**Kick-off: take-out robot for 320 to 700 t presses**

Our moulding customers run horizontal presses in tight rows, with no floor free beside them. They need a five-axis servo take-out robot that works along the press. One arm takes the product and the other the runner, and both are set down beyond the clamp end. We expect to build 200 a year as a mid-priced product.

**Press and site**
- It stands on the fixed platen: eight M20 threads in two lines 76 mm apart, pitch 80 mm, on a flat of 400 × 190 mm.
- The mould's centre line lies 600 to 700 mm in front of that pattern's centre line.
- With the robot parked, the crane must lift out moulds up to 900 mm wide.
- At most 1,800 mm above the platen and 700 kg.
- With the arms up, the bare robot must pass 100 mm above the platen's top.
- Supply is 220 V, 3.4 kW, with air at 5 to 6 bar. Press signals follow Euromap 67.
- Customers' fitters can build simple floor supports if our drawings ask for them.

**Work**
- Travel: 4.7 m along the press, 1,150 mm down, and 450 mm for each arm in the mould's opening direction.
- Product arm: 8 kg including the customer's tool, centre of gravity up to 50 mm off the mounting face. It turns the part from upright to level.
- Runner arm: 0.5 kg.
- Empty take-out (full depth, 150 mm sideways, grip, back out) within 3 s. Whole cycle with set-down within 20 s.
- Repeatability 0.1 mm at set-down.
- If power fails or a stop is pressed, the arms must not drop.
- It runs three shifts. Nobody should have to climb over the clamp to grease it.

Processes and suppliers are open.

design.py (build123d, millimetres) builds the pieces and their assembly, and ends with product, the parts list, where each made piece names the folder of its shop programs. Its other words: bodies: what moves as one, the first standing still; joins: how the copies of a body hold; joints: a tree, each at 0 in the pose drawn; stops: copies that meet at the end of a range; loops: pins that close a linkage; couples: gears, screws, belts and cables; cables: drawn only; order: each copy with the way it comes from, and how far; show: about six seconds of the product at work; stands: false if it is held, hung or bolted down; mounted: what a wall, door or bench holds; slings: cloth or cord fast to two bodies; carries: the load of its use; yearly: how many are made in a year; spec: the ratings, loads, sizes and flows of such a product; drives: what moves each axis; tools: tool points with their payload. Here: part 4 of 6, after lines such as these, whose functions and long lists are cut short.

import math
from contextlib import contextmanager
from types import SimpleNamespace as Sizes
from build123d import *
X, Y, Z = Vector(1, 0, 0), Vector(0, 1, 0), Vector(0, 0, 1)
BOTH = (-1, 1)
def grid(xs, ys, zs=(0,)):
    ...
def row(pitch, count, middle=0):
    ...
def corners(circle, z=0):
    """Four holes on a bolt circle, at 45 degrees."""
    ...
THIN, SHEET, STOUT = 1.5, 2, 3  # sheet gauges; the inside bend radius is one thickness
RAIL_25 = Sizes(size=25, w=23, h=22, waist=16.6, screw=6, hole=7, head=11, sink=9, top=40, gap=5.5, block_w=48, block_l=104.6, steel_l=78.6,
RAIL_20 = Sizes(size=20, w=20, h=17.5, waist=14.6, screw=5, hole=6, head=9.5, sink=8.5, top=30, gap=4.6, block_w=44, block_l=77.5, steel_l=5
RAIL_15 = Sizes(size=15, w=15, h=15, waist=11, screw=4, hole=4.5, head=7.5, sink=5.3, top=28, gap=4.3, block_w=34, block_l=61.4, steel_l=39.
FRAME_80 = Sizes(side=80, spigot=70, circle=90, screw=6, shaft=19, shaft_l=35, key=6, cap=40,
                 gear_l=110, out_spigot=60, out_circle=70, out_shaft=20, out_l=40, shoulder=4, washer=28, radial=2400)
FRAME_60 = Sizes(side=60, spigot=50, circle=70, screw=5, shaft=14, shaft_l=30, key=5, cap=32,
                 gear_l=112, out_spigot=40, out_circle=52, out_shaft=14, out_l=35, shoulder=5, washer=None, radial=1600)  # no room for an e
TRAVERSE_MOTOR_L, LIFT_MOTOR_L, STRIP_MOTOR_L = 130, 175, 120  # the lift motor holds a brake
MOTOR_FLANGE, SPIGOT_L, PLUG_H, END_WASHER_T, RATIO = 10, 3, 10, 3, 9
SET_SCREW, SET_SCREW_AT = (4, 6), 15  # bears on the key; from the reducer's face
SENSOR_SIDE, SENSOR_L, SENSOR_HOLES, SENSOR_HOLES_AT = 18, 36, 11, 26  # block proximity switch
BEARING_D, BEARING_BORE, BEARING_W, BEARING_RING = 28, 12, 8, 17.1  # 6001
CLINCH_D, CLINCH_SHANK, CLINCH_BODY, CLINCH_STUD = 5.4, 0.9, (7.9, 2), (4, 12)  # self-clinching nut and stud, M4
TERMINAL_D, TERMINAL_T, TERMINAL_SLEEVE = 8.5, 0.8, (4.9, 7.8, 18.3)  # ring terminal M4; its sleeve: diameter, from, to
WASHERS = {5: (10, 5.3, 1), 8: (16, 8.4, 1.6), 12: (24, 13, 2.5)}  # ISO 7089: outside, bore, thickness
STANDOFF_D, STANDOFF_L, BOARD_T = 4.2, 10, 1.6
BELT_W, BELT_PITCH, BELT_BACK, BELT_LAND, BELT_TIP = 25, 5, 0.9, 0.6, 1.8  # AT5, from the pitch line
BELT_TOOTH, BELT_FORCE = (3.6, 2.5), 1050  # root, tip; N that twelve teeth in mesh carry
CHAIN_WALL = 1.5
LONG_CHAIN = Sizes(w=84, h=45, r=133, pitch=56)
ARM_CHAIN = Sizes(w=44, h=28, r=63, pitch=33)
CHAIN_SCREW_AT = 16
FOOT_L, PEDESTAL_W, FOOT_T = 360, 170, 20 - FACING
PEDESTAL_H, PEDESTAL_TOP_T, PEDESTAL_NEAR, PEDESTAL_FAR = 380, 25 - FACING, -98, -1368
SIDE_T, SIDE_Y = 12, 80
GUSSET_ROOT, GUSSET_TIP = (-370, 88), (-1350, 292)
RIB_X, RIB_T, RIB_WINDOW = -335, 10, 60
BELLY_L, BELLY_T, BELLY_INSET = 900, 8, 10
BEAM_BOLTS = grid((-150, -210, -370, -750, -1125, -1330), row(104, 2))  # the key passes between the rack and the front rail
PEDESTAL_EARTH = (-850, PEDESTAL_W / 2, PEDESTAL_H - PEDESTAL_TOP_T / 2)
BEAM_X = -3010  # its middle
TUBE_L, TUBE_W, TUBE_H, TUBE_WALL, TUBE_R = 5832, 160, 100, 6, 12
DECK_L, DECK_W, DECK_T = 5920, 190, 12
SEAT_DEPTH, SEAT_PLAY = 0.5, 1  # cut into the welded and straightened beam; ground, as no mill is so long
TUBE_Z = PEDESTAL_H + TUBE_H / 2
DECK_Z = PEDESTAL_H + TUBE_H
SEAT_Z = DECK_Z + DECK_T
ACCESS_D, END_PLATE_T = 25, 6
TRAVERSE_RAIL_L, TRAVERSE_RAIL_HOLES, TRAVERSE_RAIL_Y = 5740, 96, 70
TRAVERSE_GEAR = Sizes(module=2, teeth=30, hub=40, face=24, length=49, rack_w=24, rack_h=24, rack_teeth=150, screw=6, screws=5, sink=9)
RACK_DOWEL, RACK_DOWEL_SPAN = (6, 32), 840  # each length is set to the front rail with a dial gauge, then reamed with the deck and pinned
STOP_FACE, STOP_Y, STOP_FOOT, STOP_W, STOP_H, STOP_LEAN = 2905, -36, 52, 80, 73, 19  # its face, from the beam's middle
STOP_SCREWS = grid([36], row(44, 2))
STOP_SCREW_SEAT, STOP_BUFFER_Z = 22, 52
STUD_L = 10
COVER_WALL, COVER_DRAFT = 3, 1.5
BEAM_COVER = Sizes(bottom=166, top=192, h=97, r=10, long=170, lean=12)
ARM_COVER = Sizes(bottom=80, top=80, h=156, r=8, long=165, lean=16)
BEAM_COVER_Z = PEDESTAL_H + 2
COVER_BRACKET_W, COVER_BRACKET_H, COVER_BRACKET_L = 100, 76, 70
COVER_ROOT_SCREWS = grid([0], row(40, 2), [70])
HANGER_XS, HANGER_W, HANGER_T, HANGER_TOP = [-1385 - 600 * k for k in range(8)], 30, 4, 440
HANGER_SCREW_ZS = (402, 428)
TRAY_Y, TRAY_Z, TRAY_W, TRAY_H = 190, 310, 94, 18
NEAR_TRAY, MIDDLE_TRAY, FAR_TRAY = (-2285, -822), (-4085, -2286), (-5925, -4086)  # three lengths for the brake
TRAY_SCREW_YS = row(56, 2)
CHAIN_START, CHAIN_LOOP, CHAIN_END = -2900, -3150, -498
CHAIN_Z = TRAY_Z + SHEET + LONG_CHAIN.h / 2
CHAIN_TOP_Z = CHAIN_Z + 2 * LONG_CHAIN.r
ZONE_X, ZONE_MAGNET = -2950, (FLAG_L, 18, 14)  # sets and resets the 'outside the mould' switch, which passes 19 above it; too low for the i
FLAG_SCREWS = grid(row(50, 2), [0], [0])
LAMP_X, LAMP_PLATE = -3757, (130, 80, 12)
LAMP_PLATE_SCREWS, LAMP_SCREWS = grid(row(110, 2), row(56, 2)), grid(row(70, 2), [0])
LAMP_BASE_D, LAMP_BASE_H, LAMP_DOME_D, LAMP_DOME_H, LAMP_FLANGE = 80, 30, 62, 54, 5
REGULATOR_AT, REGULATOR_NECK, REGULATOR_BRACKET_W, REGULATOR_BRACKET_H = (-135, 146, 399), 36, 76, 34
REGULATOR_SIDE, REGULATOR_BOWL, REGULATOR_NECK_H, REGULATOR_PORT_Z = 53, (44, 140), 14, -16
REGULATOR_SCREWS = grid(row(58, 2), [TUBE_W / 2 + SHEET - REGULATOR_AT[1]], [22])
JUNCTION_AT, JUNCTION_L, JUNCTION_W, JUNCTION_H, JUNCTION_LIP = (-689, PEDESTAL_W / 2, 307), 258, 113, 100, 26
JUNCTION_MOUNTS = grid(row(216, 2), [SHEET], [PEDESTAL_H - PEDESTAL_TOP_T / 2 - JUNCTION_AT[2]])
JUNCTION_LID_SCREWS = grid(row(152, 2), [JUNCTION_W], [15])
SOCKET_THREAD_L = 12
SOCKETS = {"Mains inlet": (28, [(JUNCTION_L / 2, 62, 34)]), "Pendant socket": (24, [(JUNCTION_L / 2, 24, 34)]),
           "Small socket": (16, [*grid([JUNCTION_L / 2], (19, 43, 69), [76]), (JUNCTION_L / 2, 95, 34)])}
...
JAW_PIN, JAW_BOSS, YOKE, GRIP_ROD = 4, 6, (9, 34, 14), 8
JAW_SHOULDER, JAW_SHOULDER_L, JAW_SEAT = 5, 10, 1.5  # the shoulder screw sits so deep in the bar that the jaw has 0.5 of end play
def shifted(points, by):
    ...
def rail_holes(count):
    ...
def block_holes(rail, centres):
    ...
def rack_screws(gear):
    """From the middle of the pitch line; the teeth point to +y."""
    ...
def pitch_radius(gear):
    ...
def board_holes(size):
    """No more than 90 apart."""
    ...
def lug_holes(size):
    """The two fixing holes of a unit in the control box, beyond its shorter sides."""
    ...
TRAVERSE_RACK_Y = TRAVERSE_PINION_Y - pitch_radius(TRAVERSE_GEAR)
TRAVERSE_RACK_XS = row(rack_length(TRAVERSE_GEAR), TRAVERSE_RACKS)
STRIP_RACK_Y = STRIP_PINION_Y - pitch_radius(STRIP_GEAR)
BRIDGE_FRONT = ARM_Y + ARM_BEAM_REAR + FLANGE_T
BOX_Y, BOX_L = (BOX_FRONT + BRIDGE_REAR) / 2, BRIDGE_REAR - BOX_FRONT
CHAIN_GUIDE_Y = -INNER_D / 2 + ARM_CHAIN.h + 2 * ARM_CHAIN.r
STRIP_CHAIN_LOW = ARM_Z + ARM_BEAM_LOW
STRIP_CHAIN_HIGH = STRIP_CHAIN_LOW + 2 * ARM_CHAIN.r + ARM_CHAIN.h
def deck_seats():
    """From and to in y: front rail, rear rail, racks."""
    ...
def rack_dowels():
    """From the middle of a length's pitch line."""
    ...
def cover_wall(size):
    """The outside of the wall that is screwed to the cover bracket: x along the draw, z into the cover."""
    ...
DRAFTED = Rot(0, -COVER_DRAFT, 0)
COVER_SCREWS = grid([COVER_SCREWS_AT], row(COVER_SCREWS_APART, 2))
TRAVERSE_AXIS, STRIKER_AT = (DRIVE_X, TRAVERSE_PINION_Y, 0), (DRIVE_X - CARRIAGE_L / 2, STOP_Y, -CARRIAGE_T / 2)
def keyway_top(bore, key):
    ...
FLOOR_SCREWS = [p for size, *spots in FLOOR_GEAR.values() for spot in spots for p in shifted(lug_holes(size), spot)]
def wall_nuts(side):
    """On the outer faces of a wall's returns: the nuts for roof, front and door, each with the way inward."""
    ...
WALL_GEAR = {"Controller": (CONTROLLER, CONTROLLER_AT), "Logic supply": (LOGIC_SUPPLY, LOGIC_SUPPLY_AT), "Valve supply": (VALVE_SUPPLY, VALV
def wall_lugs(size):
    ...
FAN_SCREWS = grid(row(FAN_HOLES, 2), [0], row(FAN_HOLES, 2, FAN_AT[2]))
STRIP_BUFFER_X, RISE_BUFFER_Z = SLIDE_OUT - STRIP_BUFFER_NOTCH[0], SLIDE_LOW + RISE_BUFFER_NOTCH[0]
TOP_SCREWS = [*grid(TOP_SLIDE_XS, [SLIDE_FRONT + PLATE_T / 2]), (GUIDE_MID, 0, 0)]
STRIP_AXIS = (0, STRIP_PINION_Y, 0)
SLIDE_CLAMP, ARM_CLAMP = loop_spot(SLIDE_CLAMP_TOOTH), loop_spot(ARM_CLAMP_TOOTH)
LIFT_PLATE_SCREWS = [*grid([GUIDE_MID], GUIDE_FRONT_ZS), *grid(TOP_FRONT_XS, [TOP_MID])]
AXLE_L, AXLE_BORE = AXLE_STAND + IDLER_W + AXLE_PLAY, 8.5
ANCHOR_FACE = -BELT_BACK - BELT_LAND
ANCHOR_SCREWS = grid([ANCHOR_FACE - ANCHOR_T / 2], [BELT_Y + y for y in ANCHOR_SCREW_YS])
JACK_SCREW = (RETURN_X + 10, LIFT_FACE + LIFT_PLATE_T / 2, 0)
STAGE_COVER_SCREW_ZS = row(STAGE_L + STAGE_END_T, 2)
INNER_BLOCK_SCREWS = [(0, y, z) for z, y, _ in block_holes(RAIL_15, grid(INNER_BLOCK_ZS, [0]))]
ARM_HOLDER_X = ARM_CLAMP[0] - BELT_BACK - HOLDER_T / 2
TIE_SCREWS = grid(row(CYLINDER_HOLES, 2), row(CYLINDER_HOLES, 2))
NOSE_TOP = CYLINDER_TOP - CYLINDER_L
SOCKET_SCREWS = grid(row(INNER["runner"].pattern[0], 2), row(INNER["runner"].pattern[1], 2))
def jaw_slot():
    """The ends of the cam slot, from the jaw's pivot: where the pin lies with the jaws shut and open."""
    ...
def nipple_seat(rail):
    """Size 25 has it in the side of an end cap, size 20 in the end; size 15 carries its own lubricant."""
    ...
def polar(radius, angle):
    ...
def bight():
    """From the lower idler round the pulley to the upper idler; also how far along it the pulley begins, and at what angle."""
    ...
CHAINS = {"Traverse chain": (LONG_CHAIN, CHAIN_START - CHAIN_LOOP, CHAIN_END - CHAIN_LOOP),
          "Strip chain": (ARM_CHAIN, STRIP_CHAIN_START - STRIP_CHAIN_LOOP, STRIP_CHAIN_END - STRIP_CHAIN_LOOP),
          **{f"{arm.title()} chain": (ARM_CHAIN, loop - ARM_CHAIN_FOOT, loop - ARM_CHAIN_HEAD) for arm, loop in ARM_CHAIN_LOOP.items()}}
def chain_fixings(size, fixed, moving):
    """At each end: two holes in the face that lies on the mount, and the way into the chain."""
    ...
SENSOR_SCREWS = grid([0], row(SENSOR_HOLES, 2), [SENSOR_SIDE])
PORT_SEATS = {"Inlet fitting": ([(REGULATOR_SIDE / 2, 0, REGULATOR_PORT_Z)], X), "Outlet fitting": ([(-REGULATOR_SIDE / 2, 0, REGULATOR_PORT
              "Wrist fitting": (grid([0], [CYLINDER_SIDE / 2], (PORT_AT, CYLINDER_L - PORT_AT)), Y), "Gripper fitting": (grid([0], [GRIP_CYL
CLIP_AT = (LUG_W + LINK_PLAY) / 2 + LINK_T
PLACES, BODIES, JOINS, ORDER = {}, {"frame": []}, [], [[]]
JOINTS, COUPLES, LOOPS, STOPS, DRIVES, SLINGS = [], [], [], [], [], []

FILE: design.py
class Frame:
    """Axes in which pieces are placed on one body. Those of the product arm are left-handed."""

    def __init__(self, body, origin=(0, 0, 0), axes=(X, Y, Z)):
        self.body, self.origin, self.axes = body, Vector(origin), axes
        self.z, self.hand = axes[2], round(axes[0].cross(axes[1]).dot(axes[2]))

    def way(self, v):
        return sum((axis * c for axis, c in zip(self.axes, Vector(v))), Vector())

    def spot(self, p):
        return self.origin + self.way(p)

    def at(self, origin=(0, 0, 0), z=Z, x=None):
        plane = Plane(origin, x or (Y if abs(Vector(z).X) > 0.9 else X), z)
        return Frame(self.body, self.spot(origin), [self.way(axis) for axis in (plane.x_dir, plane.y_dir, plane.z_dir)])

    def each(self, points, z=Z, x=None):
        return [self.at(p, z, x) for p in points]

    def on(self, body):
        return Frame(body, self.origin, self.axes)

    def place(self, even):
        """A mirrored frame takes the same piece, reversed along the axis in which the piece is even."""
        return Location(Plane(self.origin, self.axes[0] * (self.hand if even == "x" else 1), self.z * (self.hand if even == "z" else 1)))


def plain(v):
    return [round(c, 4) + 0 for c in v]


def lay(name, frames, even="y"):
    names = []
    for frame in frames if isinstance(frames, list) else [frames]:
        PLACES.setdefault(name, []).append(frame.place(even))
        names.append(f"{name}-{len(PLACES[name])}")
        BODIES.setdefault(frame.body, []).append(names[-1])
    return names


def step(names, way=None, travel=0, **more):
    ORDER[-1].append({"put": names, **({"from": plain(way), "travel": travel} if way and ORDER[-1] else {}), **more})
    return names


def put(name, frames, travel=30, way=None, even="y"):
    """Copies come in along their own z, unless a way is given."""
    return step(lay(name, frames, even), way or (frames[0] if isinstance(frames, list) else frames).z, travel)


def screws(kind, d, length, frame, points, way=Z, deep=0):
    """The heads bear at the points and face that way; deep: how far down they sit in a bore or a box."""
    return put(f"{kind} screw M{d}x{length}", frame.each(points, way), length + deep + 4)


def join(ones, others, how):
    JOINS.extend([a, b, how] for a in ones for b in others)


@contextmanager
def group(name, way, travel):
    ORDER.append([])
    yield
    steps = ORDER.pop()
    ORDER[-1].append({"group": name, "steps": steps})
    step([f"@{name}"], way, travel)


def slide(name, frame, moves, way, travel):
    JOINTS.append({"name": name, "type": "slide", "on": frame.body, "moves": moves, "at": plain(frame.origin), "axis": plain(frame.way(way)), "range": [0, travel]})


def hinge(name, frame, way=Z, **more):
    JOINTS.append({"name": name, "type": "hinge", "on": frame.body, "moves": name, "at": plain(frame.origin), "axis": plain(frame.way(way) * frame.hand), **more})


def couple(follows, drive, between, **more):
    COUPLES.append({"follows": follows, "drive": drive, "between": between, **more})


def lifted(points, z):
    return [(p[0], p[1], z) for p in points]


def fit_rail(name, rail, frame, count):
    put(name, frame)
    screws("Cap", rail.screw, 20, frame, grid(rail_holes(count), [0], [rail.h - rail.sink]), deep=rail.sink)


def fit_blocks(name, rail, frames, travel, way):
    put(name, frames, travel, way)
    for frame in frames * (rail is not RAIL_15):
        put("Grease nipple", frame.each(*nipple_seat(rail)), 8)


def washed(d, length, frame, points, deep):
    """Cap screws on washers."""
    put(f"Washer M{d}", frame.each(points), deep)
    screws("Cap", d, length, frame, shifted(points, (0, 0, WASHERS[d][2])), deep=deep)


def fit_buffer(name, frames):
    return put(name, frames, STUD_L + 4)


def fit_stop_pin(kind, frame):
    step(lay(f"{kind} stop pin", frame) + lay(f"{kind} stop sleeve", frame), frame.z, STUD_L + 4)


def fit_fittings(name, host):
    put(name, host.each(*PORT_SEATS[name]), 12)


def fit_clinch_nuts(frame, points, way, sheet):
    """The points lie on the face that the screws come from, and the way leads through the sheet."""
    join(put("Clinch nut", frame.each(shifted(points, way * SHEET), way), 6), sheet, "press")

def fit_studs(frames, sheet):
    """The frames lie on the sheet's outer face and point inward."""
    join(put("Clinch stud", frames, CLINCH_STUD[1] + 4, -frames[0].z), sheet, "press")


def fit_on_studs(name, outside, way, lugs, sheet):
    fit_studs(outside.each(lugs, way), sheet)
    put(name, outside.at(way * SHEET), 14, outside.way(way))
    put("Lock nut M4", outside.each(shifted(lugs, way * (SHEET + LUG_T)), way), 10)


def fit_earth(name, sheet):
    """A stud of its own, on a patch that is masked from the coat."""
    seat = EARTHS[name]
    fit_studs([seat.at((0, 0, -SHEET))], sheet)
    put("Ring terminal", seat, 12)
    put("Lock nut M4", seat.at((0, 0, TERMINAL_T)), 12)


def fit_grommet(name, frames, wall):
    join(put(name, frames, 15), wall, "snap")


def fit_switch(frame, name="Proximity switch"):
    put(name, frame)
    screws("Cap", 3, 25, frame, SENSOR_SCREWS)


def fit_board(name, size, wall, deep):
    """On standoffs that are pressed into a sheet; the frame lies on the sheet's far face."""
    put(name, wall.at((0, 0, STANDOFF_L)))
    screws("Button", 3, 6, wall, lifted(board_holes(size), STANDOFF_L + BOARD_T), deep=deep)


def fit_cover(name, size, mouth):
    bracket = Plane(cover_wall(size))
    wall = mouth.at(bracket.origin, bracket.z_dir, X)
    drafted = wall.at(z=Plane(DRAFTED).z_dir, x=Plane(DRAFTED).x_dir)
    with group(f"cover bracket {len(PLACES.get('Cover bracket', [])) + 1}", mouth.way(X), 30):
        fit_clinch_nuts(drafted, lifted(COVER_SCREWS, COVER_WALL), Z, put("Cover bracket", wall))
    screws("Cap", 5, 10, wall, shifted(COVER_ROOT_SCREWS, (SHEET, 0, 0)), X)
    put(name, mouth, COVER_BRACKET_L + 10, mouth.way(X))
    screws("Button", 4, 8, drafted, COVER_SCREWS, -Z)


def fit_chain(name, loop, bodies, way):
    chain = put(name, loop, 60, way)
    for body, (points, inward), sheet in zip(bodies, chain_fixings(*CHAINS[name]), (SHEET, STOUT if name == "Traverse chain" else SHEET)):
        screws("Button", 4, 10, loop.on(body), shifted(points, inward * -sheet), -inward)
        step(lay("Lock nut M4", loop.on(body).each(shifted(points, inward * CHAIN_WALL), inward)), path=[plain(loop.way(inward * 8)), plain(loop.way(X * 2 * CHAIN_SCREW_AT))])
    SLINGS.append([*chain, *bodies])


def fit_gearing(axis, size, face, key, wheel, grip, screw_l):
    """A reducer on a plate, with its wheel. The face's z is the output shaft, and key its keyway."""
    kind, shaft = "Large" if size is FRAME_80 else "Small", face.at(x=key).on(f"{axis} wheel")
    inner = lay(f"{kind} reducer input", face.on(f"{axis} rotor")) + lay(f"{kind} reducer output", shaft)
    step(lay(f"{kind} reducer housing", face) + inner, -face.z, size.out_l + 10)
    screws("Cap", size.screw, screw_l, face, corners(size.out_circle, grip), deep=6)
    driver = put(wheel, shaft, size.out_l + 10)
    if size.washer:
        put("Large end washer", shaft.at((0, 0, size.out_l + 0.5)))
        screws("Button", size.screw, 16, shaft, [(0, 0, size.out_l + 0.5 + END_WASHER_T)], deep=10)
    else:
        screws("Set", *SET_SCREW, shaft, [(keyway_top(size.out_shaft, size.key) - 0.3 + SET_SCREW[1], 0, SET_SCREW_AT)], X)
    hinge(f"{axis} wheel", face)
    hinge(f"{axis} rotor", face)
    couple(f"{axis} rotor", f"{axis} wheel", inner, ratio=RATIO, unit=True)
    return driver


def mount_face(size, seat):
    return seat.at((0, 0, MOUNT_T - size.sunk), -Z)


def fit_rack_drive(axis, size, seat, key, name, wheel, deep):
    """Cup, reducer and pinion go in as one; the key's way is given in the axes of the seat."""
    with group(f"{axis} drive", Z, deep + 50):
        put(name, seat)
        driver = fit_gearing(axis, size.frame, mount_face(size, seat), Vector(key.X, -key.Y), wheel, MOUNT_T, 20)
    washed(size.screw, size.screw_l, seat, lifted(size.screws, MOUNT_T), deep)
    return driver


def fit_motor(axis, size, face, motor, **rating):
    flange_face = face.at((0, 0, -size.gear_l))
    parts = step(lay(f"{motor} case", flange_face, "x") + lay(f"{motor} rotor", flange_face.on(f"{axis} rotor")), -face.z, size.shaft_l + 10)
    screws("Cap", size.screw, 20, flange_face, corners(size.circle, -MOTOR_FLANGE), -Z, LIFT_MOTOR_L)
    DRIVES.append({"joint": axis, "by": parts, **rating})


def rating(torque, radius, limit=math.inf):
    """Force and speed at a wheel's pitch line: 3000 rpm, 5% lost, and at the peak three times the rated torque or the drive's set limit."""
    force = 0.95 * torque * RATIO * 1000 / radius
    return {"rated": int(force), "peak": int(min(3 * force, limit)), "speed": int(3000 / 60 / RATIO * 2 * math.pi * radius)}


def mesh(gear, rack_middle):
    """Where a pinion's first tooth points, to stand in a gap of a rack on its -y side."""
    step_l = math.pi * gear.module
    return polar(1, ((rack_middle + step_l / 2) % step_l - step_l / 2) / pitch_radius(gear) - math.pi / 2)


def fit_idler(name, seat, piece="Idler"):
    """A wheel on two ball bearings and a sleeve; the seat's z points away from the plate."""
    wheel = seat.on(name)
    with group(name, seat.z, 20):
        idler = put(piece, wheel.at((0, 0, AXLE_STAND + IDLER_W / 2)))
        for z, side in ((AXLE_STAND, -1), (AXLE_STAND + IDLER_W - BEARING_W, 1)):
            outer = lay("Bearing outer ring", wheel.at((0, 0, z)))
            step(outer + lay("Bearing inner ring", seat.at((0, 0, z))), seat.z * side, BEARING_W + 4)
            join(outer, idler, "press")
        put("Idler axle", seat, IDLER_W + 4, -seat.z)
    washed(8, 50, seat, [(0, 0, AXLE_L)], 10)
    hinge(name, seat.at((0, 0, AXLE_STAND + IDLER_W / 2)))
    return idler


WORLD = Frame("frame")
CARRIAGE = Frame("carriage", CARRIAGE_AT)
BOX = CARRIAGE.at((0, 0, BRIDGE_H))
JUNCTION = WORLD.at(JUNCTION_AT)
PUMP = CARRIAGE.at((BRIDGE_W / 2, PUMP_Y, PUMP_Z))
ARM_BEAM = Frame("carriage", (ARM_BEAM_X, ARM_Y + ARM_BEAM_FRONT, ARM_Z))
ARMS = {arm: Frame(f"{arm} slide", (ARM_X[arm], ARM_Y, ARM_Z), (X * hand, Y, Z)) for arm, hand in (("runner", 1), ("product", -1))}
ARM_AXIS = {arm: ARMS[arm].on(f"{arm} arm").at((INNER_FACE - INNER[arm].w / 2, 0, 0)) for arm in ARMS}
WRIST = Frame("product arm", (ARM_AXIS["product"].origin.X - WRIST_OFFSET, ARM_Y, WRIST_Z))
GRIPPER = Frame("runner arm", (ARM_AXIS["runner"].origin.X + GRIP_OFFSET, ARM_Y, GRIP_Z))
PANELS = {"Box front": BOX.at((0, BOX_FRONT, 0), -Y), "Box door": BOX.at((0, BRIDGE_REAR, 0), Y, -X)}
# Where each ring terminal lies; its wire leaves along x
EARTHS = {"Pedestal top": WORLD.at(PEDESTAL_EARTH, Y, -X), "Junction lid": JUNCTION.at(JUNCTION_LID_EARTH, -Y, -X).at((0, 0, SHEET)),
          **{name: panel.at(PANEL_EARTH, -Z) for name, panel in PANELS.items()},
          **{name: BOX.at((side * (BRIDGE_W / 2 - SHEET), *WALL_EARTH), X * -side, -Z) for name, side in (("Box near wall", 1), ("Box far wall", -1))}}


def fit_pedestal():
    foot = put("Pedestal foot", WORLD)
    rib = put("Pedestal rib", WORLD.at((RIB_X, 0, (FOOT_T + PEDESTAL_H - PEDESTAL_TOP_T) / 2), X, Y), way=Z)
    sides = [put("Pedestal side", WORLD.at((0, side * (SIDE_Y - SIDE_T / 2), 0), -Y), way=Y * side)[0] for side in BOTH]
    root, tip = Vector(GUSSET_ROOT[0], 0, GUSSET_ROOT[1]), Vector(GUSSET_TIP[0], 0, GUSSET_TIP[1])
    along = (root - tip).normalized()
    belly = put("Pedestal belly", WORLD.at((root + tip) / 2, along.cross(Y), along).at((0, 0, BELLY_INSET)), 260, Z)
    top = put("Pedestal top", WORLD.at((0, 0, PEDESTAL_H)))
    join(sides, foot + rib + belly + top, "weld")


def fit_beam():
    with group("beam", Z, 40):
        tube = put("Beam tube", WORLD.at((BEAM_X, 0, TUBE_Z)))
        for end in BOTH:
            join(tube, put("Beam end plate", WORLD.at((BEAM_X + end * TUBE_L / 2, 0, TUBE_Z), X * end, Y * end)), "weld")
        deck = put("Beam deck", WORLD.at((BEAM_X, 0, DECK_Z)))
        join(deck, tube + put("Datum strip", WORLD.at((BEAM_X, deck_seats()[0][0], SEAT_Z + SEAT_DEPTH))), "weld")
    washed(12, 30, WORLD, lifted(BEAM_BOLTS, PEDESTAL_H + TUBE_WALL), TUBE_H + DECK_T)
    for side in BOTH:
        fit_rail("Traverse rail", RAIL_25, WORLD.at((BEAM_X, side * TRAVERSE_RAIL_Y, SEAT_Z)), TRAVERSE_RAIL_HOLES)
    for x in reversed(TRAVERSE_RACK_XS):
        length = WORLD.at((BEAM_X + x, TRAVERSE_RACK_Y, SEAT_Z))
        put("Traverse rack", length)
        screws("Cap", TRAVERSE_GEAR.screw, 25, length, rack_screws(TRAVERSE_GEAR), deep=TRAVERSE_GEAR.sink)
        join(put("Dowel 6x32", length.each(lifted(rack_dowels(), TRAVERSE_GEAR.rack_h - RACK_DOWEL[1])), RACK_DOWEL[1] + 4), deck, "press")
    fit_blocks("Traverse block", RAIL_25, [CARRIAGE.at(p, Z, X * math.copysign(1, p[1])) for p in lifted(TRAVERSE_BLOCKS, SEAT_Z - CARRIAGE_AT[2])], 400, X)
    for end in BOTH:
        stop = WORLD.at((BEAM_X + end * STOP_FACE, STOP_Y, SEAT_Z + SEAT_DEPTH), Z, X * end)
        put("Traverse stop", stop)
        screws("Cap", 10, 35, stop, lifted(STOP_SCREWS, STOP_SCREW_SEAT), deep=STOP_H - STOP_SCREW_SEAT)
        fit_buffer("Big buffer", stop.at((0, 0, STOP_BUFFER_Z), -X))
        fit_cover("Beam end cover", BEAM_COVER, WORLD.at((BEAM_X + end * (TUBE_L / 2 + END_PLATE_T), 0, BEAM_COVER_Z), Z, X * end))
    for flag in WORLD.each(grid(FLAG_XS, [DECK_W / 2], [DECK_Z + DECK_T / 2])):
        put("Traverse flag", flag, way=Y)
        screws("Button", 4, 8, flag, shifted(FLAG_SCREWS, (0, SHEET, 0)), Y)
    magnet = WORLD.at((ZONE_X, DECK_W / 2, DECK_Z + DECK_T / 2))
    put("Zone magnet", magnet, way=Y)
    screws("Cap", 4, 25, magnet, shifted(FLAG_SCREWS, (0, ZONE_MAGNET[1], 0)), Y)
    put("Tray hanger", WORLD.each(grid(HANGER_XS, [TUBE_W / 2], [TRAY_Z])), way=Y)
    screws("Cap", 6, 10, WORLD, grid(HANGER_XS, [TUBE_W / 2 + HANGER_T], HANGER_SCREW_ZS), Y)
    for name, span in (("Near tray", NEAR_TRAY), ("Middle tray", MIDDLE_TRAY), ("Far tray", FAR_TRAY)):
        put(name, WORLD.at((span[0], TRAY_Y, TRAY_Z)))
    screws("Sunk", 3, 6, WORLD, grid(HANGER_XS, [TRAY_Y + y for y in TRAY_SCREW_YS], [TRAY_Z + SHEET]))


def fit_services():
    under = WORLD.at((LAMP_X, 0, PEDESTAL_H))
    put("Lamp plate", under, way=-Z)
    screws("Cap", 6, 20, under, lifted(LAMP_PLATE_SCREWS, -LAMP_PLATE[2]), -Z)
    lamp = under.at((0, 0, -LAMP_PLATE[2]), -Z)
    step(lay("Lamp base", lamp) + lay("Lamp dome", lamp.at((0, 0, LAMP_BASE_H))), -Z, 30)
    screws("Button", 4, 12, lamp, lifted(LAMP_SCREWS, LAMP_FLANGE))
    neck = WORLD.at(REGULATOR_AT)
    put("Regulator bracket", neck, way=Y)
    screws("Button", 5, 8, neck, REGULATOR_SCREWS, Y)
    step(lay("Regulator body", neck) + lay("Regulator knob", neck.at((0, 0, REGULATOR_NECK_H)))
         + lay("Regulator gauge", neck.at((0, REGULATOR_SIDE / 2, -REGULATOR_SIDE / 2), Y)), -Z, 60)
    put("Regulator nut", neck.at((0, 0, SHEET)), 60)
    fit_fittings("Inlet fitting", neck)
    fit_fittings("Outlet fitting", neck)
    put("Ring terminal", EARTHS["Pedestal top"])
    screws("Button", 4, 8, EARTHS["Pedestal top"], [(0, 0, TERMINAL_T)])
    wall = JUNCTION.at(shifted([RELAY_BOARD_AT], (0, -STANDOFF_L, 0))[0], Y, -X)
    with group("junction box", Y, 30):
        box = put("Junction box", JUNCTION)
        join(put("Standoff", wall.each(board_holes(RELAY_BOARD)), 14, -Y), box, "press")
        fit_clinch_nuts(JUNCTION, JUNCTION_LID_SCREWS, -Y, box)
        fit_on_studs("Earth bar", JUNCTION.at(JUNCTION_BAR_AT), Z, lug_holes(EARTH_BAR), box)
        fit_grommet("Junction grommet", JUNCTION.at(JUNCTION_EXIT, -X), box)
        for name, (_, spots) in SOCKETS.items():
            put(name, JUNCTION.each(spots, X))
            put(f"{name} nut", JUNCTION.each(shifted(spots, (-SHEET, 0, 0)), -X), SOCKET_THREAD_L + 2)
        put("Press plug", JUNCTION.at(PRESS_PLUG_AT), way=-Z)
        screws("Button", 4, 8, JUNCTION.at(PRESS_PLUG_AT), lifted(PRESS_PLUG_SCREWS, SHEET))
        fit_board("Relay board", RELAY_BOARD, wall, JUNCTION_W)
    screws("Cap", 6, 12, JUNCTION, JUNCTION_MOUNTS, Y)
    with group("junction lid", Y, 130):
        fit_earth("Junction lid", put("Junction lid", JUNCTION))
    screws("Button", 4, 8, JUNCTION, shifted(JUNCTION_LID_SCREWS, (0, SHEET, 0)), Y)


DRIVE_SEAT = CARRIAGE.at(TRAVERSE_AXIS, Z, -X)


def fit_carriage():
    slide("traverse", WORLD.at(CARRIAGE_AT), "carriage", -X, TRAVERSE)
    key = mesh(TRAVERSE_GEAR, BEAM_X + TRAVERSE_RACK_XS[-1] - DRIVE_SEAT.origin.X)
    with group("carriage plate", Z, 80):
        plate = put("Carriage plate", CARRIAGE)
        join(put("Dowel 8x24", CARRIAGE.each(lifted(BRIDGE_DOWELS, BRIDGE_T - FLANGE_DOWEL[1]))), plate, "press")
        put("Grease distributor", CARRIAGE.at(DISTRIBUTOR_AT), way=-Z)
        screws("Button", 4, 20, CARRIAGE.at(DISTRIBUTOR_AT), lifted(DISTRIBUTOR_SCREWS, -DISTRIBUTOR[2]), -Z)
        put("Striker stud", CARRIAGE.at(STRIKER_AT, -X).at((0, 0, STRIKER_STUD[1] / 2)))
        put("Striker", CARRIAGE.at(STRIKER_AT, -X))
        for x, name in zip(CARRIAGE_SENSOR_XS, ("Proximity switch", "Zone switch")):
            fit_switch(CARRIAGE.at((x, CARRIAGE_W / 2, CARRIAGE_SENSOR_Z), Y, -Z), name)
    screws("Cap", 6, 25, CARRIAGE, lifted(block_holes(RAIL_25, TRAVERSE_BLOCKS), BLOCK_SCREW_GRIP - CARRIAGE_T), deep=CARRIAGE_T)
    with group("bridge", Z, 30):
        channel = put("Bridge channel", CARRIAGE)
        lid = put("Bridge lid", BOX)
        join(channel, lid, "weld")
        join(channel + lid, put("Bridge flange", CARRIAGE.at((0, BRIDGE_FRONT, 0), -Y)), "weld")
        fit_grommet("Bridge grommet", CARRIAGE.each(BRIDGE_EYES, X), channel)
        put("Conduit gland", BOX.at(CONDUIT_FOOT))
        screws("Button", 4, 10, BOX.at(CONDUIT_FOOT), lifted(GLAND_SCREWS, GLAND_FLANGE[2]))
        fit_grommet("Lid trim", BOX.at(CABLE_WINDOW_AT), lid)
        for name, y in (("Long chain trim", TRAY_Y), ("Strip chain trim", ARM_Y + STRIP_CHAIN_Y)):
            fit_grommet(name, CARRIAGE.at((-BRIDGE_W / 2, y, WALL_WINDOW_Z), -X), channel)
        put("Chain carrier", CARRIAGE.at((-BRIDGE_W / 2, TRAY_Y, 0)), way=-Z)
        screws("Cap", 5, 8, CARRIAGE, lifted(CARRIER_SCREWS, -STOUT), -Z)
    screws("Cap", 10, 25, CARRIAGE, lifted(BRIDGE_BOLTS, BRIDGE_T), deep=BRIDGE_H)
    wheel = fit_rack_drive("traverse", TRAVERSE_MOUNT, DRIVE_SEAT, -key, "Drive plate", "Traverse pinion", BRIDGE_H + 20)
    couple("traverse wheel", "traverse", [*wheel, "Traverse rack-1"], ratio=-math.degrees(1 / pitch_radius(TRAVERSE_GEAR)))
    fit_motor("traverse", FRAME_80, mount_face(TRAVERSE_MOUNT, DRIVE_SEAT), "Traverse motor", **rating(2.39, pitch_radius(TRAVERSE_GEAR)))
    fit_chain("Traverse chain", WORLD.at((CHAIN_LOOP, TRAY_Y, CHAIN_Z + LONG_CHAIN.r)), ("frame", "carriage"), Z)


def fit_wall(name, side):
    wall = put(name, BOX)
    for points, way in wall_nuts(side):
        fit_clinch_nuts(BOX, points, way, wall)
    fit_earth(name, wall)
    return wall


def fit_control_box():
    for name, (size, *spots) in FLOOR_GEAR.items():
        put(name, BOX.each(spots))
    screws("Button", 4, 8, BOX, lifted(FLOOR_SCREWS, LUG_T))
    rail_seat, fan_seat = BOX.at(DIN_RAIL_AT), BOX.at(FAN_AT[:2])
    rail = put("DIN rail", rail_seat)
    screws("Button", 4, 6, rail_seat, DIN_RAIL_SCREWS)
    for name, (_, x) in DIN_GEAR.items():
        join(put(name, rail_seat.at((x, 0, 0))), rail, "snap")
    with group("fan", Z, 30):
        fit_clinch_nuts(fan_seat, FAN_SCREWS, -Y, put("Fan bracket", fan_seat))
        put("Fan", fan_seat.at((0, 0, FAN_AT[2]), Y))
        screws("Button", 4, 30, fan_seat, shifted(FAN_SCREWS, (0, FAN_T, 0)), Y)
    screws("Button", 4, 6, fan_seat, FAN_FOOT_SCREWS)
    with group("far wall", Z, 40):
        far = fit_wall("Box far wall", -1)
        for name, (size, (y, z)) in WALL_GEAR.items():
            fit_on_studs(name, BOX.at((-BRIDGE_W / 2, y, z)), X, wall_lugs(size), far)
    with group("near wall", X, 80):
        near = fit_wall("Box near wall", 1)
        wall = BOX.at((BRIDGE_W / 2, *IO_BOARD_AT), -X, -Y)
        join(put("Standoff", wall.each(board_holes(IO_BOARD)), 14, X), near, "press")
        fit_grommet("Box grommet", BOX.at((BRIDGE_W / 2, *BOX_EYE), X), near)
        fit_board("IO board", IO_BOARD, wall, BOX_RETURN)
    screws("Button", 5, 8, BOX, [(side * x, y, SHEET) for side in BOTH for x, y, _ in BOX_FOOT_SCREWS], deep=BOX_H)
    join(put("Vacuum switch", BOX.at((BRIDGE_W / 2, *SWITCH_AT), X)), near, "snap")
    for name, panel in PANELS.items():
        with group(name.lower(), panel.z, 30):
            fit_earth(name, put(name, panel))
        screws("Button", 4, 8, panel, lifted(BOX_PANEL_SCREWS, SHEET))
    put("Box roof", BOX.at((0, BOX_Y, BOX_H)))
    screws("Button", 4, 8, BOX, lifted(ROOF_SCREWS, BOX_H + ROOF_WALL))
    put("Pump bracket", PUMP, way=X)
    screws("Cap", 5, 8, PUMP, PUMP_BRACKET_SCREWS, X)
    step(lay("Grease pump", PUMP) + lay("Pump head", PUMP) + lay("Pump outlet", PUMP.at(PUMP_OUTLET)), Z, 80)
    screws("Cap", 6, 12, PUMP, lifted(PUMP_SCREWS, -STOUT), -Z)


def fit_arm_beam():
    rear, level = BRIDGE_FRONT, ARM_Z - CARRIAGE_AT[2]
    beam = put("Arm beam", ARM_BEAM, way=-Y)
    join(put("Dowel 8x24", CARRIAGE.each(grid(FLANGE_DOWEL_XS, [rear], [level + ARM_BEAM_BOLT_Z]), -Y), way=Y), beam, "press")
    screws("Cap", 10, 25, CARRIAGE, grid(FLANGE_BOLT_XS, [rear], [level + z for z in ARM_BEAM_BOLT_ZS]), Y)
    for rail in ARM_BEAM.each(grid([0], [0], STRIP_RAIL_ZS), -Y):
        fit_rail("Strip rail", RAIL_20, rail, STRIP_RAIL_HOLES)
    rack_seat = ARM_BEAM.at((0, STRIP_RACK_Y - ARM_BEAM_FRONT, ARM_BEAM_TOP))
    put("Strip rack", rack_seat)
    screws("Button", STRIP_GEAR.screw, 25, rack_seat, rack_screws(STRIP_GEAR))
    shelf = ARM_BEAM.at((sum(STRIP_TRAY) / 2 - ARM_BEAM_X, ARM_BEAM_D, ARM_BEAM_LOW))
    put("Strip tray", shelf, way=Y)
    screws("Cap", 5, 12, shelf, grid(STRIP_TRAY_SCREW_XS, [SHEET], [ARM_BEAM_BOLT_ZS[0] - ARM_BEAM_LOW]), Y)
    for arm, datum in ARMS.items():
        fit_blocks("Strip block", RAIL_20, [datum.at((x, ARM_BEAM_FRONT, z), -Y, X * math.copysign(1, x)) for x, z, _ in STRIP_BLOCKS], 230, datum.way(X))
        fixed = datum.on("carriage")
        fit_stop_pin("Long", fixed.at((STRIP_STOP[0], ARM_BEAM_FRONT + ARM_BEAM_RECESS, STRIP_STOP[1]), -Y))
        holder = fixed.at((SWITCH_HOLDER_X, ARM_BEAM_FRONT, SWITCH_HOLDER_Z))
        put("Switch holder", holder, way=-Y, even="x")
        screws("Cap", 6, 35, holder, grid(SWITCH_HOLDER_SCREWS, [-SWITCH_HOLDER_GRIP]), -Y, SWITCH_HOLDER[1])
        fit_switch(holder.at((0, STRIP_SWITCH_Y, SWITCH_HOLDER[2] / 2), Z, -Y))
    for end in BOTH:
        fit_cover("Arm beam cover", ARM_COVER, ARM_BEAM.at((end * ARM_BEAM_L / 2, ARM_BEAM_D / 2, ARM_BEAM_LOW), Z, X * end))


CONDUIT_HOLE = (sum(TOP_REAR_XS["runner"]) / 2, TOP_REAR + CONDUIT_EYE_Y)


def lift_face(arm):
    return ARMS[arm].at((LIFT_AXIS[0], GUIDE_FRONT, LIFT_AXIS[1]), -Y)


def fit_slide(arm):
    datum, top = ARMS[arm], ARMS[arm].at((0, 0, TOP_Z))
    slide(f"{arm} strip", datum.on("carriage"), datum.body, -X, STRIPS[arm])
    plate = datum.at((0, SLIDE_FRONT + PLATE_T / 2, 0), -Y)
    with group(f"{arm} slide plate", -Y, 30):
        guide = put("Guide plate", datum.at((GUIDE_MID, 0, 0), X), even="z")
        join(put("Dowel 6x20", datum.each(grid([GUIDE_MID], [SLIDE_FRONT - GUIDE_DOWEL[1] / 2], GUIDE_DOWEL_ZS), Y)), guide, "press")
        put("Slide plate", plate, way=Y, even="z")
        screws("Cap", 6, 25, datum, grid([GUIDE_MID], [SLIDE_REAR], GUIDE_REAR_ZS), Y)
        fit_buffer("Short buffer", plate.at((STRIP_BUFFER_X, STRIP_STOP[1], 0), X))
        fit_buffer("Rise buffer", plate.at((LIFT_STOP[0], RISE_BUFFER_Z, 0), -Y))
    screws("Cap", 5, 20, plate, lifted(block_holes(RAIL_20, STRIP_BLOCKS), PLATE_T / 2))
    put("Strip flag", plate.at((0, 0, (PLATE_T + SHEET) / 2)), even="z")
    screws("Button", 4, 10, plate, lifted(STRIP_FLAG_SCREWS, PLATE_T / 2 + SHEET))
    with group(f"{arm} top plate", Z, 40):
        put(f"{arm.title()} top plate", top, even="x")
        fit_buffer("Short buffer", top.at((TOP_IN, TOP_BUFFER_Y, -PLATE_T / 2), -X))
        fit_buffer("Tall buffer", top.at(LIFT_STOP))
        put("Locking bar", top.at((*LOCK_AT, LOCK_T / 2)), even="z")
        screws("Cap", 6, 20, top, grid([LOCK_AT[0]], (LOCK_AT[1], LOCK_AT[1] + LOCK_STEP), [LOCK_T]))
    screws("Cap", 6, 25, top, TOP_SCREWS)
    seat, key = top.at(STRIP_AXIS), mesh(STRIP_GEAR, ARM_BEAM_X - ARM_X["runner"])
    wheel = fit_rack_drive(f"{arm} strip", STRIP_MOUNT, seat, key, "Strip drive plate", "Strip pinion", 10)
    couple(f"{arm} strip wheel", f"{arm} strip", [*wheel, "Strip rack-1"], ratio=-math.degrees(1 / pitch_radius(STRIP_GEAR)))
    fit_motor(f"{arm} strip", FRAME_60, mount_face(STRIP_MOUNT, seat), "Strip motor", **rating(1.27, pitch_radius(STRIP_GEAR)))
    guide = top.at((ARM_CHAIN_X, CHAIN_GUIDE_Y, 0))
    put("Chain guide", guide, even="x")
    screws("Button", 5, 10, guide, GUIDE_FOOT_SCREWS)
    put("Motor hood", top.at((0, TOP_REAR, 0)), HOOD_D + 10, Y, "x")
    screws("Button", 4, 8, top, grid(HOOD_SCREW_XS, [TOP_REAR + THIN], [-PLATE_T / 2]), Y)
    put({"runner": "Conduit bracket", "product": "Strip chain bracket"}[arm], top.at((sum(TOP_REAR_XS[arm]) / 2, TOP_REAR, -PLATE_T / 2)), way=Y, even="x")
    screws("Button", 4, 8, top, grid(TOP_REAR_XS[arm], [TOP_REAR + SHEET], [-PLATE_T / 2]), Y)
    if arm == "runner":
        gland = datum.at((*CONDUIT_HOLE, CONDUIT_Z))
        put("Conduit gland", gland)
        screws("Button", 4, 12, gland, lifted(GLAND_SCREWS, GLAND_FLANGE[2]))
        put("Lock nut M4", gland.each(lifted(GLAND_SCREWS, -SHEET), -Z), 10)


def fit_jaw(spot, side, frame):
    """Clamps a run of the doubling belt to a holder that lies on the given side of it."""
    land = frame.at((spot[0] - side * BELT_LAND, BELT_Y, spot[1]), X * side, Z)
    jaw = put("Belt jaw", land, 6, -land.z)
    screws("Cap", 4, 16, land, lifted(JAW_SCREWS, -JAW_T), -Z)
    return jaw

def fit_telescope(arm):
    datum, size = ARMS[arm], INNER[arm]
    stage, inner, wheels, anchors = datum.on(f"{arm} stage").at((0, 0, STAGE_Z)), datum.on(f"{arm} arm"), [], []
    slide(f"{arm} lift", datum, stage.body, -Z, LIFT)
    slide(f"{arm} telescope", stage.at((STAGE_BACK, 0, INNER_BLOCK_ZS[0] - STAGE_Z)), inner.body, -Z, LIFT)
    with group(f"{arm} telescope", -Y, 220):
        put("Stage", stage, even="z")
        fit_rail("Lift rail", RAIL_20, stage.at((STAGE_FACE, 0, 0), X, Z), LIFT_RAIL_HOLES)
        fit_rail("Telescope rail", RAIL_15, stage.at((STAGE_BACK, 0, 0), -X, Z), INNER_RAIL_HOLES)
        fit_blocks("Lift block", RAIL_20, [datum.at((STAGE_FACE, 0, z), X, Z * side) for z, side in zip(LIFT_BLOCK_ZS, BOTH)], 300, -Z)
        fit_blocks("Telescope block", RAIL_15, inner.each(grid([STAGE_BACK], [0], INNER_BLOCK_ZS), -X, Z), 330, Z)
        for seat in stage.each(grid(LIFT_STOP[:1], [STAGE_REAR], STAGE_STOP_ZS), Y):
            fit_stop_pin("Short", seat)
        for end, name in zip(BOTH, ("lower", "upper")):
            tip = stage.at((0, 0, end * STAGE_L / 2))
            gap = PACKER_T if name == "lower" else 0
            anchors.append(tip.at((ANCHOR_FACE, BELT_Y, gap), X, Z * -end))
            with group(f"{arm} {name} end plate", Z * end, 70):
                put("Stage end plate", tip.at((0, 0, end * STAGE_END_T / 2)), even="z")
                if gap:
                    put("Belt packer", tip.at((ANCHOR_SCREWS[0][0], BELT_Y, 0)))
                put("Belt anchor", anchors[-1], way=Z * -end)
                screws("Cap", 6, 25 + gap, tip, lifted(ANCHOR_SCREWS, end * STAGE_END_T), Z * end)
            screws("Cap", 6, 25, tip, grid([STAGE_MID], STAGE_END_YS, [end * STAGE_END_T]), Z * end)
            put("Pulley plate", tip.at((0, JACK_SCREW[1], 0), Y * end), 70, datum.way(-X), "z")
            screws("Cap", 5, 20, tip, grid([STAGE_MID], [LIFT_FACE], [-end * z for z in PULLEY_SLOTS]), -Y)
            screws("Cap", 6, 30, tip, lifted([JACK_SCREW], end * STAGE_END_T), Z * end)
            wheels += fit_idler(f"{arm} {name} return wheel", tip.at((RETURN_X, LIFT_FACE, -end * RETURN_INSET), -Y), "Return wheel")
        put(f"{arm.title()} inner arm", ARM_AXIS[arm], way=inner.way(-X), even="x")
        screws("Cap", 4, size.w + 4, inner, shifted(INNER_BLOCK_SCREWS, (INNER_FACE - size.w, 0, 0)), -X)
        put(f"{arm.title()} chain mast", inner.at((MAST_X, -INNER_D / 2, INNER_TOP)), 80, inner.way(-X), "x")
        screws("Button", 4, 8, inner, grid([MAST_X], [-INNER_D / 2 - SHEET], MAST_SCREW_ZS), -Y)
        loop = step(lay("Doubling belt", stage.at((RETURN_X, BELT_Y, -RETURN_SPAN / 2), -Y), "z"), in_place="wound")[0]
        put("Arm belt holder", inner.at((ARM_CLAMP[0] - BELT_BACK, BELT_Y, ARM_CLAMP[1])), way=-Y, even="z")
        screws("Cap", 5, 70, inner, grid([ARM_HOLDER_X], [BELT_Y - CLAMP_W / 2], [ARM_CLAMP[1] + z for z in ARM_HOLDER_SCREW_ZS]), -Y)
        arm_jaw = fit_jaw(ARM_CLAMP, -1, inner)
    screws("Cap", 5, 20, datum, [(GUIDE_X + PLATE_T, y, z) for z, y, _ in block_holes(RAIL_20, grid(LIFT_BLOCK_ZS, [0]))], X)
    front, angle = datum.at((0, LIFT_FACE, 0), -Y), bight()[2]
    with group(f"{arm} lift plate", -Y, 140):
        put("Lift plate", front.at((0, 0, -LIFT_PLATE_T / 2)), even="z")
        pulley = fit_gearing(f"{arm} lift", FRAME_80, lift_face(arm), polar(1, angle), "Lift pulley", LIFT_PLATE_T, 25)
    screws("Cap", 6, 25, front, LIFT_PLATE_SCREWS)
    fit_motor(f"{arm} lift", FRAME_80, lift_face(arm), "Lift motor", **rating(2.39, PULLEY_R, BELT_FORCE), brake=True)
    holder = datum.at((SLIDE_CLAMP[0] + BELT_BACK, BELT_Y, SLIDE_CLAMP[1]))
    put("Slide belt holder", holder, 60, -Y, "z")
    screws("Sunk", 5, 16, holder, shifted(HOLDER_SCREWS, (0, LIFT_FACE - BELT_Y - HOLDER_FOOT, 0)), -Y)
    idlers = [fit_idler(f"{arm} {name} idler", front.at(spot))[0] for name, spot in zip(("upper", "lower"), IDLERS)]
    slide_jaw = fit_jaw(SLIDE_CLAMP, 1, datum)
    run = lay("Lift belt", stage.at((0, BELT_Y, PACKER_T / 2), -Y), "z")
    wrap = lay("Lift belt bight", datum.at((0, BELT_Y, 0), -Y), "z")
    step(run + wrap, in_place="threaded")
    for anchor in anchors:
        join(put("Belt clamp plate", anchor.at((0, 0, -ANCHOR_FACE))), run, "clamp")
        screws("Button", 4, 20, anchor, lifted(CLAMP_SCREWS, CLAMP_PLATE_T - ANCHOR_FACE))
    fit_switch(front.at((LIFT_SENSOR[0] + SENSOR_HOLES_AT, LIFT_SENSOR[1]), Z, -X))
    # The pulley's teeth drive the open belt, 180 a turn; the idlers only ride on its back
    for name, idler in zip(("upper", "lower"), idlers):
        couple(f"{arm} {name} idler", f"{arm} lift", [idler, *run], friction=True)
    couple(f"{arm} lift wheel", f"{arm} lift", pulley + run, ratio=-math.degrees(1 / PULLEY_R), belt=wrap[0])
    couple(f"{arm} telescope", f"{arm} lift", arm_jaw + slide_jaw, ratio=1, belt=loop)
    couple(f"{arm} lower return wheel", f"{arm} lift", [wheels[0], *slide_jaw], ratio=math.degrees(1 / RETURN_R), belt=loop)
    couple(f"{arm} upper return wheel", f"{arm} lower return wheel", wheels[::-1], belt=loop)


def fit_arm_covers(arm):
    datum, stage = ARMS[arm], ARMS[arm].on(f"{arm} stage").at((0, 0, STAGE_Z))
    loop = datum.at((ARM_CHAIN_X, CHAIN_GUIDE_Y - ARM_CHAIN.r - ARM_CHAIN.h / 2, ARM_CHAIN_LOOP[arm]), -Y, -Z)
    fit_chain(f"{arm.title()} chain", loop, (datum.body, f"{arm} arm"), Z)
    put("Stage cover", stage, STAGE_COVER_SIDE + 10, -Y, "z")
    screws("Button", 4, 8, stage, grid(STAGE_COVER_SCREW_XS, [STAGE_COVER_FRONT], STAGE_COVER_SCREW_ZS), -Y)
    screws("Button", 4, 8, stage, grid([STAGE_COVER_IN], STAGE_COVER_SCREW_YS, STAGE_COVER_SCREW_ZS), -X)
    front = datum.at((0, LIFT_FACE, 0), -Y)
    put("Cover post", front.each(POSTS))
    put(f"{arm.title()} slide cover", datum, 240, -Y, "x")
    screws("Button", 4, 8, front, lifted(POSTS, POST_L + THIN))
    screws("Button", 4, 8, datum, [(SLIDE_COVER_OUT, LIFT_FACE + LIFT_PLATE_T / 2, SLIDE_COVER_SIDE_SCREW)], X)


def fit_wrist():
    barrel, side_on = WRIST.at((WRIST_OFFSET, 0, NOSE_TOP)), WRIST.at(z=-Y)
    rod, link, tool = barrel.on("wrist rod"), side_on.on("wrist link"), side_on.on("wrist")
    eye, crank = Vector(WRIST_OFFSET, EYE_Z), CRANK
    put("Wrist flange", barrel.at((0, 0, CYLINDER_L)), way=-Z)
    parts = step(lay("Wrist cylinder", barrel) + lay("Wrist cylinder rod", rod), -Z, 30)
    fit_fittings("Wrist fitting", barrel)
    put("Rod eye", rod.at((0, 0, EYE_Z - NOSE_TOP)), way=-Z)
    put("Wrist nose", barrel, 110, -Z)
    put("Cylinder bolt", barrel.each(lifted(TIE_SCREWS, -NOSE_SEAT), -Z), TIE_L + NOSE_L)
    with group("knuckle", -X, 50):
        knuckle = put("Wrist knuckle", tool)
        join(put("Link bush", tool.at((crank.X, crank.Y, -LINK_BUSH_L / 2)), 12), knuckle, "press")
    links = [put("Wrist link", link.at((eye.X, eye.Y, side * (LUG_W + LINK_T + LINK_PLAY) / 2), Z, crank - eye), 40, X)[0] for side in BOTH]
    join(put("Link pin", link.each([eye, crank]), 40), links, "press")
    for side in BOTH:
        put("Link clip", link.each([(p.X, p.Y, side * CLIP_AT) for p in (eye, crank)], Z * side), 12, X)
    for side, (x, y), way, angle in zip(BOTH, ((0, DAMPER_LEVER), (DAMPER_LEVER, 0)), (-X, -Y), (0, 90)):
        cheek, stop = (side_on.at((0, 0, side * (CYLINDER_SIDE + t) / 2)) for t in (CHEEK_T, -WRIST_STOP_T))
        with group(f"wrist cheek {angle}", cheek.z * side, 30):
            put("Wrist stop", stop)
            mouth = stop.at((x, y, 0), way, Z)
            STOPS.append({"joint": "wrist", "at": angle, "between": ["Tool plate-1", *put("Wrist damper", mouth.at((0, 0, KNUCKLE_FACE)))]})
            put("Damper nut", mouth)
            join(put("Wrist cheek", cheek, way=cheek.z * side), put("Pivot bush", cheek.at((0, 0, -CHEEK_T / 2)), 10, cheek.z * side), "press")
            screws("Cap", 4, 16, cheek, lifted(WRIST_STOP_SCREWS, side * CHEEK_T / 2), Z * side)
        screws("Cap", 4, 12, cheek, lifted(CHEEK_SCREWS, side * CHEEK_T / 2), Z * side)
    join(put("Dowel 10x60", tool.at((0, 0, -30)), 64), knuckle, "press")
    face = WRIST.on("wrist").at((-KNUCKLE_FACE, 0, 0), -X)
    put("Tool plate", face)
    screws("Sunk", 5, 16, face, lifted(TOOL_SCREWS, TOOL_PLATE[2]))
    put("Port block", PORTS, way=Y)
    screws("Cap", 4, 25, PORTS, grid(PORT_BLOCK_SCREW_XS, [PORT_BLOCK[1]]), Y)
    slide("wrist cylinder", barrel, rod.body, Z, round(WRIST_TRAVEL, 2))
    hinge("wrist link", side_on.on(rod.body).at(eye), range=[-20, 20])
    hinge("wrist", side_on, range=[0, 90])
    LOOPS.append({"between": ["wrist link", "wrist"], "at": plain(side_on.spot(crank)), "axis": plain(Y)})
    DRIVES.append({"joint": "wrist cylinder", "by": parts, **thrust(CYLINDER_BORE, ROD_D), "speed": 100})


PORTS = WRIST.at((WRIST_OFFSET, WRIST_FLANGE[1] / 2, CYLINDER_TOP + WRIST_FLANGE[2] / 2))
GRIP_BARREL = GRIPPER.at((-GRIP_CYLINDER[0] / 2, 0, GRIP_CYLINDER_LOW))


def thrust(bore, rod):
    """A cylinder's pull at 5 bar and at 6 bar."""
    area = math.pi / 4 * (bore ** 2 - rod ** 2)
    return {"rated": int(0.5 * area), "peak": int(0.6 * area)}


def fit_gripper():
    end, bar = ARM_AXIS["runner"].at((0, 0, INNER["runner"].low)), GRIPPER.at(z=X)
    put("Gripper socket", end, way=-Z)
    screws("Cap", 4, SOCKET_PINCH_L, end, [SOCKET_PINCH], -X, SOCKET[0] / 2)
    screws("Cap", 4, 30, end, lifted(SOCKET_SCREWS, -SOCKET_GRIP), -Z, SOCKET[2])
    with group("gripper", X, 60):
        put("Gripper bar", bar)
        for side, name in zip(BOTH, ("front jaw", "rear jaw")):
            pivot = GRIPPER.at(((JAW_SEAT - JAW_SHOULDER_L) / 2, side * JAW_PIVOT[0], JAW_PIVOT[1]), X * side, Y * side)
            put("Gripper jaw", pivot.on(name), way=-X)
            put("Shoulder screw", GRIPPER.at((JAW_SEAT, side * JAW_PIVOT[0], JAW_PIVOT[1]), -X))
            hinge(name, pivot, range=[0, JAW_OPEN])
            shut, wide = jaw_slot()
            LOOPS.append({"between": [name, "grip rod"], "type": "slot", "at": plain(pivot.spot(shut)), "axis": plain(X), "along": plain(pivot.way((wide - shut).normalized()))})
        with group("grip cylinder", -X, 30):
            parts = step(lay("Grip cylinder", GRIP_BARREL) + lay("Grip cylinder rod", GRIP_BARREL.on("grip rod")))
            fit_fittings("Gripper fitting", GRIP_BARREL)
            cross = GRIP_BARREL.on("grip rod").at((0, 0, JAW_PIN_Z - GRIP_CYLINDER_LOW))
            yoke = put("Gripper yoke", cross, way=-Z)
            join(put("Dowel 4x16", cross.each(grid([-YOKE[0] / 2], row(2 * JAW_PIVOT[0], 2)), X)), yoke, "press")
        screws("Cap", 4, 35, bar, lifted(GRIP_CYLINDER_SCREWS, -GRIP_CYLINDER[0]), -Z)
    washed(5, 20, bar, grid([0], [BAR_TOP + z for z in BAR_HEAD_SCREW_ZS], [BAR_T]), 10)
    slide("grip", GRIP_BARREL, "grip rod", Z, GRIP_TRAVEL)
    DRIVES.append({"joint": "grip", "by": parts, **thrust(GRIP_BORE, GRIP_ROD), "speed": 100})


fit_pedestal()
fit_beam()
fit_services()
fit_carriage()
fit_arm_beam()
fit_control_box()
for name in ARMS:
    fit_slide(name)
fit_chain("Strip chain", Frame("carriage", (STRIP_CHAIN_LOOP, ARM_Y + STRIP_CHAIN_Y, (STRIP_CHAIN_LOW + STRIP_CHAIN_HIGH) / 2)), ("carriage", "product slide"), -X)
for name in ARMS:
    fit_telescope(name)
    fit_arm_covers(name)
fit_wrist()
fit_gripper()


def copies(name, piece):
    return [place * piece for place in PLACES[name]]


# ================================================================ cables and tubes
# Supply rails
#   220 V, 16 A (3.4 kVA): mains inlet, whose coupler is the isolator > long chain > breaker C20 > mains filter > contactor 25 A > the five drives in the controller.
#   Earth: mains inlet > earth bar in the junction box > its lid, the pedestal, and by the long chain the earth bar on the bridge >
#     controller, both walls, front and door. Each motor is earthed by a core of its power cable.
#   24 V, 3.2 A logic: from the logic supply, behind the filter, to the controller and the five encoders.
#   24 V, 4.5 A valves: from the valve supply to the IO board (brakes 2 x 0.5 A, pump 1.25 A, contactor 0.2 A, valves 6 x 0.04 A, fan 0.1 A,
#     safety relay 0.15 A, inputs 0.15 A), and from there by the long chain to the relay board (coils 0.16 A, lamp 0.1 A).
# Loads
#   Traverse motor (4.8 A, 14 A peak) and encoder: controller axis 1, two short leads in the box.
#   Lift motors (4.8 A, held to 7 A by the drives), with the brake pair in the power cable, and encoders: axes 2 and 3, by the strip chain or the conduit.
#   Strip motors (2.8 A, 8.4 A peak) and encoders: axes 4 and 5, by the same ways.
#   Brakes, contactor coil, valves, relays, pump and fan: transistor outputs of the IO board. Braking resistor: the controller's DC link.
#   Five proximity switches, zone switch, three reed switches, two vacuum switches, two switches on the tool, four signals from the press,
#     two read-backs of the relays and the state of the stop circuit: optocoupled inputs of the IO board.
#   Press interlocks (Euromap 67) and signal lamp: contacts of the relay board. 'Mould area free' passes force-guided relays that the
#     two arm-up switches, or the zone switch, pull in by themselves, and one more that the controller holds.
# Stop circuit, in two channels: pendant's button > press's emergency stop > press's guard > cell's gate, in series on the relay board >
#   long chain > safety relay, which finds cross-shorts, watches the contactor's mirror contact and is reset at the pendant.
#   Its instant contact makes the controller brake all five axes. After 0.5 s its delayed contacts take the torque off the drives and cut the
#   STOP rail, which feeds the contactor's coil and, through the drives-ready contact, both brakes. Two more contacts of the button stop the press.
# Air, 5 to 6 bar: filter-regulator > long chain > valve island > wrist, sprue gripper, two grip circuits and two ejectors.
# Grease: pump > distributor > six traverse blocks and the rack. Strip and lift blocks have nipples, and the strip rack lies open to the brush.
CABLES = []
POWER, SIGNAL, EARTH, TUBE = "#2a2a2c plastic", "#c4c6c8 plastic", "#86b01e plastic", "#dfe6ea plastic"


def via(frame, *points):
    """Corners on one body; a fourth number is the bend's radius."""
    return [(frame.body, frame.spot(p[:3]), p[3] if len(p) > 3 else 0) for p in points]


def lead(d, finish, *legs):
    corners_, path = [corner for leg in legs for corner in leg], []
    runs = [b[1] - a[1] for a, b in zip(corners_, corners_[1:])]
    path.append((*corners_[0][:2], runs[0]))
    for k, (body, spot, radius) in enumerate(corners_[1:-1]):
        come, go = runs[k], runs[k + 1]
        room = min(come.length * (0.9 if k == 0 else 0.49), go.length * (0.9 if k == len(runs) - 2 else 0.49))
        reach = min((radius or 4 * d) * math.tan(math.radians(come.get_angle(go)) / 2) + 1, room)
        path += [(body, spot - come.normalized() * reach, come), (body, spot + go.normalized() * reach, go)]
    path.append((*corners_[-1][:2], runs[-1]))
    CABLES.append({"d": d, "finish": finish, "through": [[body, plain(spot), plain(way.normalized())] for body, spot, way in path]})


def lanes(count, rows, pitch):
    """Places side by side in a bundle: across, and through its depth."""
    return [(a, b) for a in row(pitch, -(-count // rows)) for b in row(pitch, rows)][:count]


CONTROLLER_FACE, BOARD_FACE = SHEET - BRIDGE_W / 2 + CONTROLLER[0], BRIDGE_W / 2 - STANDOFF_L - BOARD_T
VALVE_FACE, SUPPLY_FACE = FLOOR_GEAR["Valve island"][1][0] - FLOOR_GEAR["Valve island"][0][0] / 2, SHEET - BRIDGE_W / 2 + LOGIC_SUPPLY[0]


def on_board(socket, before=0):
    """A socket of the IO board, or a point in front of it."""
    return BOARD_FACE - before, IO_BOARD_AT[0] - socket[0], IO_BOARD_AT[1] + socket[1]


def plugged(socket, before=30):
    return on_board(socket), on_board(socket, before)


def on_relays(socket, before):
    """A socket of the relay board, and a point in front of it."""
    x, y = RELAY_SOCKETS[socket]
    return [(RELAY_BOARD_AT[0] - x, STANDOFF_L + BOARD_T + out, RELAY_BOARD_AT[2] + y) for out in (0, before)]


def long_way(lane, y, z):
    """From the junction box's exit along the tray and through the long chain."""
    exit_x, apex, across = JUNCTION_EXIT[0], CHAIN_LOOP - LONG_CHAIN.r, TRAY_Y + lane
    return (via(JUNCTION, (exit_x + 40, y, z), (exit_x - 60, y, z))
            + via(WORLD, (NEAR_TRAY[1] - 220, across, TRAY_Z + 8), (CHAIN_START + 160, across, TRAY_Z + 8), (CHAIN_START + 20, across, CHAIN_Z),
                  (apex, across, CHAIN_Z, LONG_CHAIN.r), (apex, across, CHAIN_TOP_Z, LONG_CHAIN.r))
            + via(CARRIAGE, (CHAIN_END - CARRIAGE_AT[0], across, CHAIN_TOP_Z - CARRIAGE_AT[2])))


LONG_LEVEL = CHAIN_TOP_Z - BOX.origin.Z
MAINS_SOCKET, PENDANT_SOCKET, GATE_SOCKET = shifted([spots[0] for _, spots in SOCKETS.values()], (-SOCKET_THREAD_L, 0, 0))
SAFETY_X, SAFETY_TOP = DIN_RAIL_AT[0] + DIN_GEAR["Safety relay"][1], DIN_GEAR["Safety relay"][0][2]


def up_the_window(lane, x, z):
    return via(BOX, (x, TRAY_Y + lane, LONG_LEVEL), (x, TRAY_Y + lane, z))


def on_press_plug(k, above):
    return [(PRESS_PLUG_AT[0] + row(14, 3)[k], PRESS_PLUG_AT[1], 12 + up) for up in (0, above)]
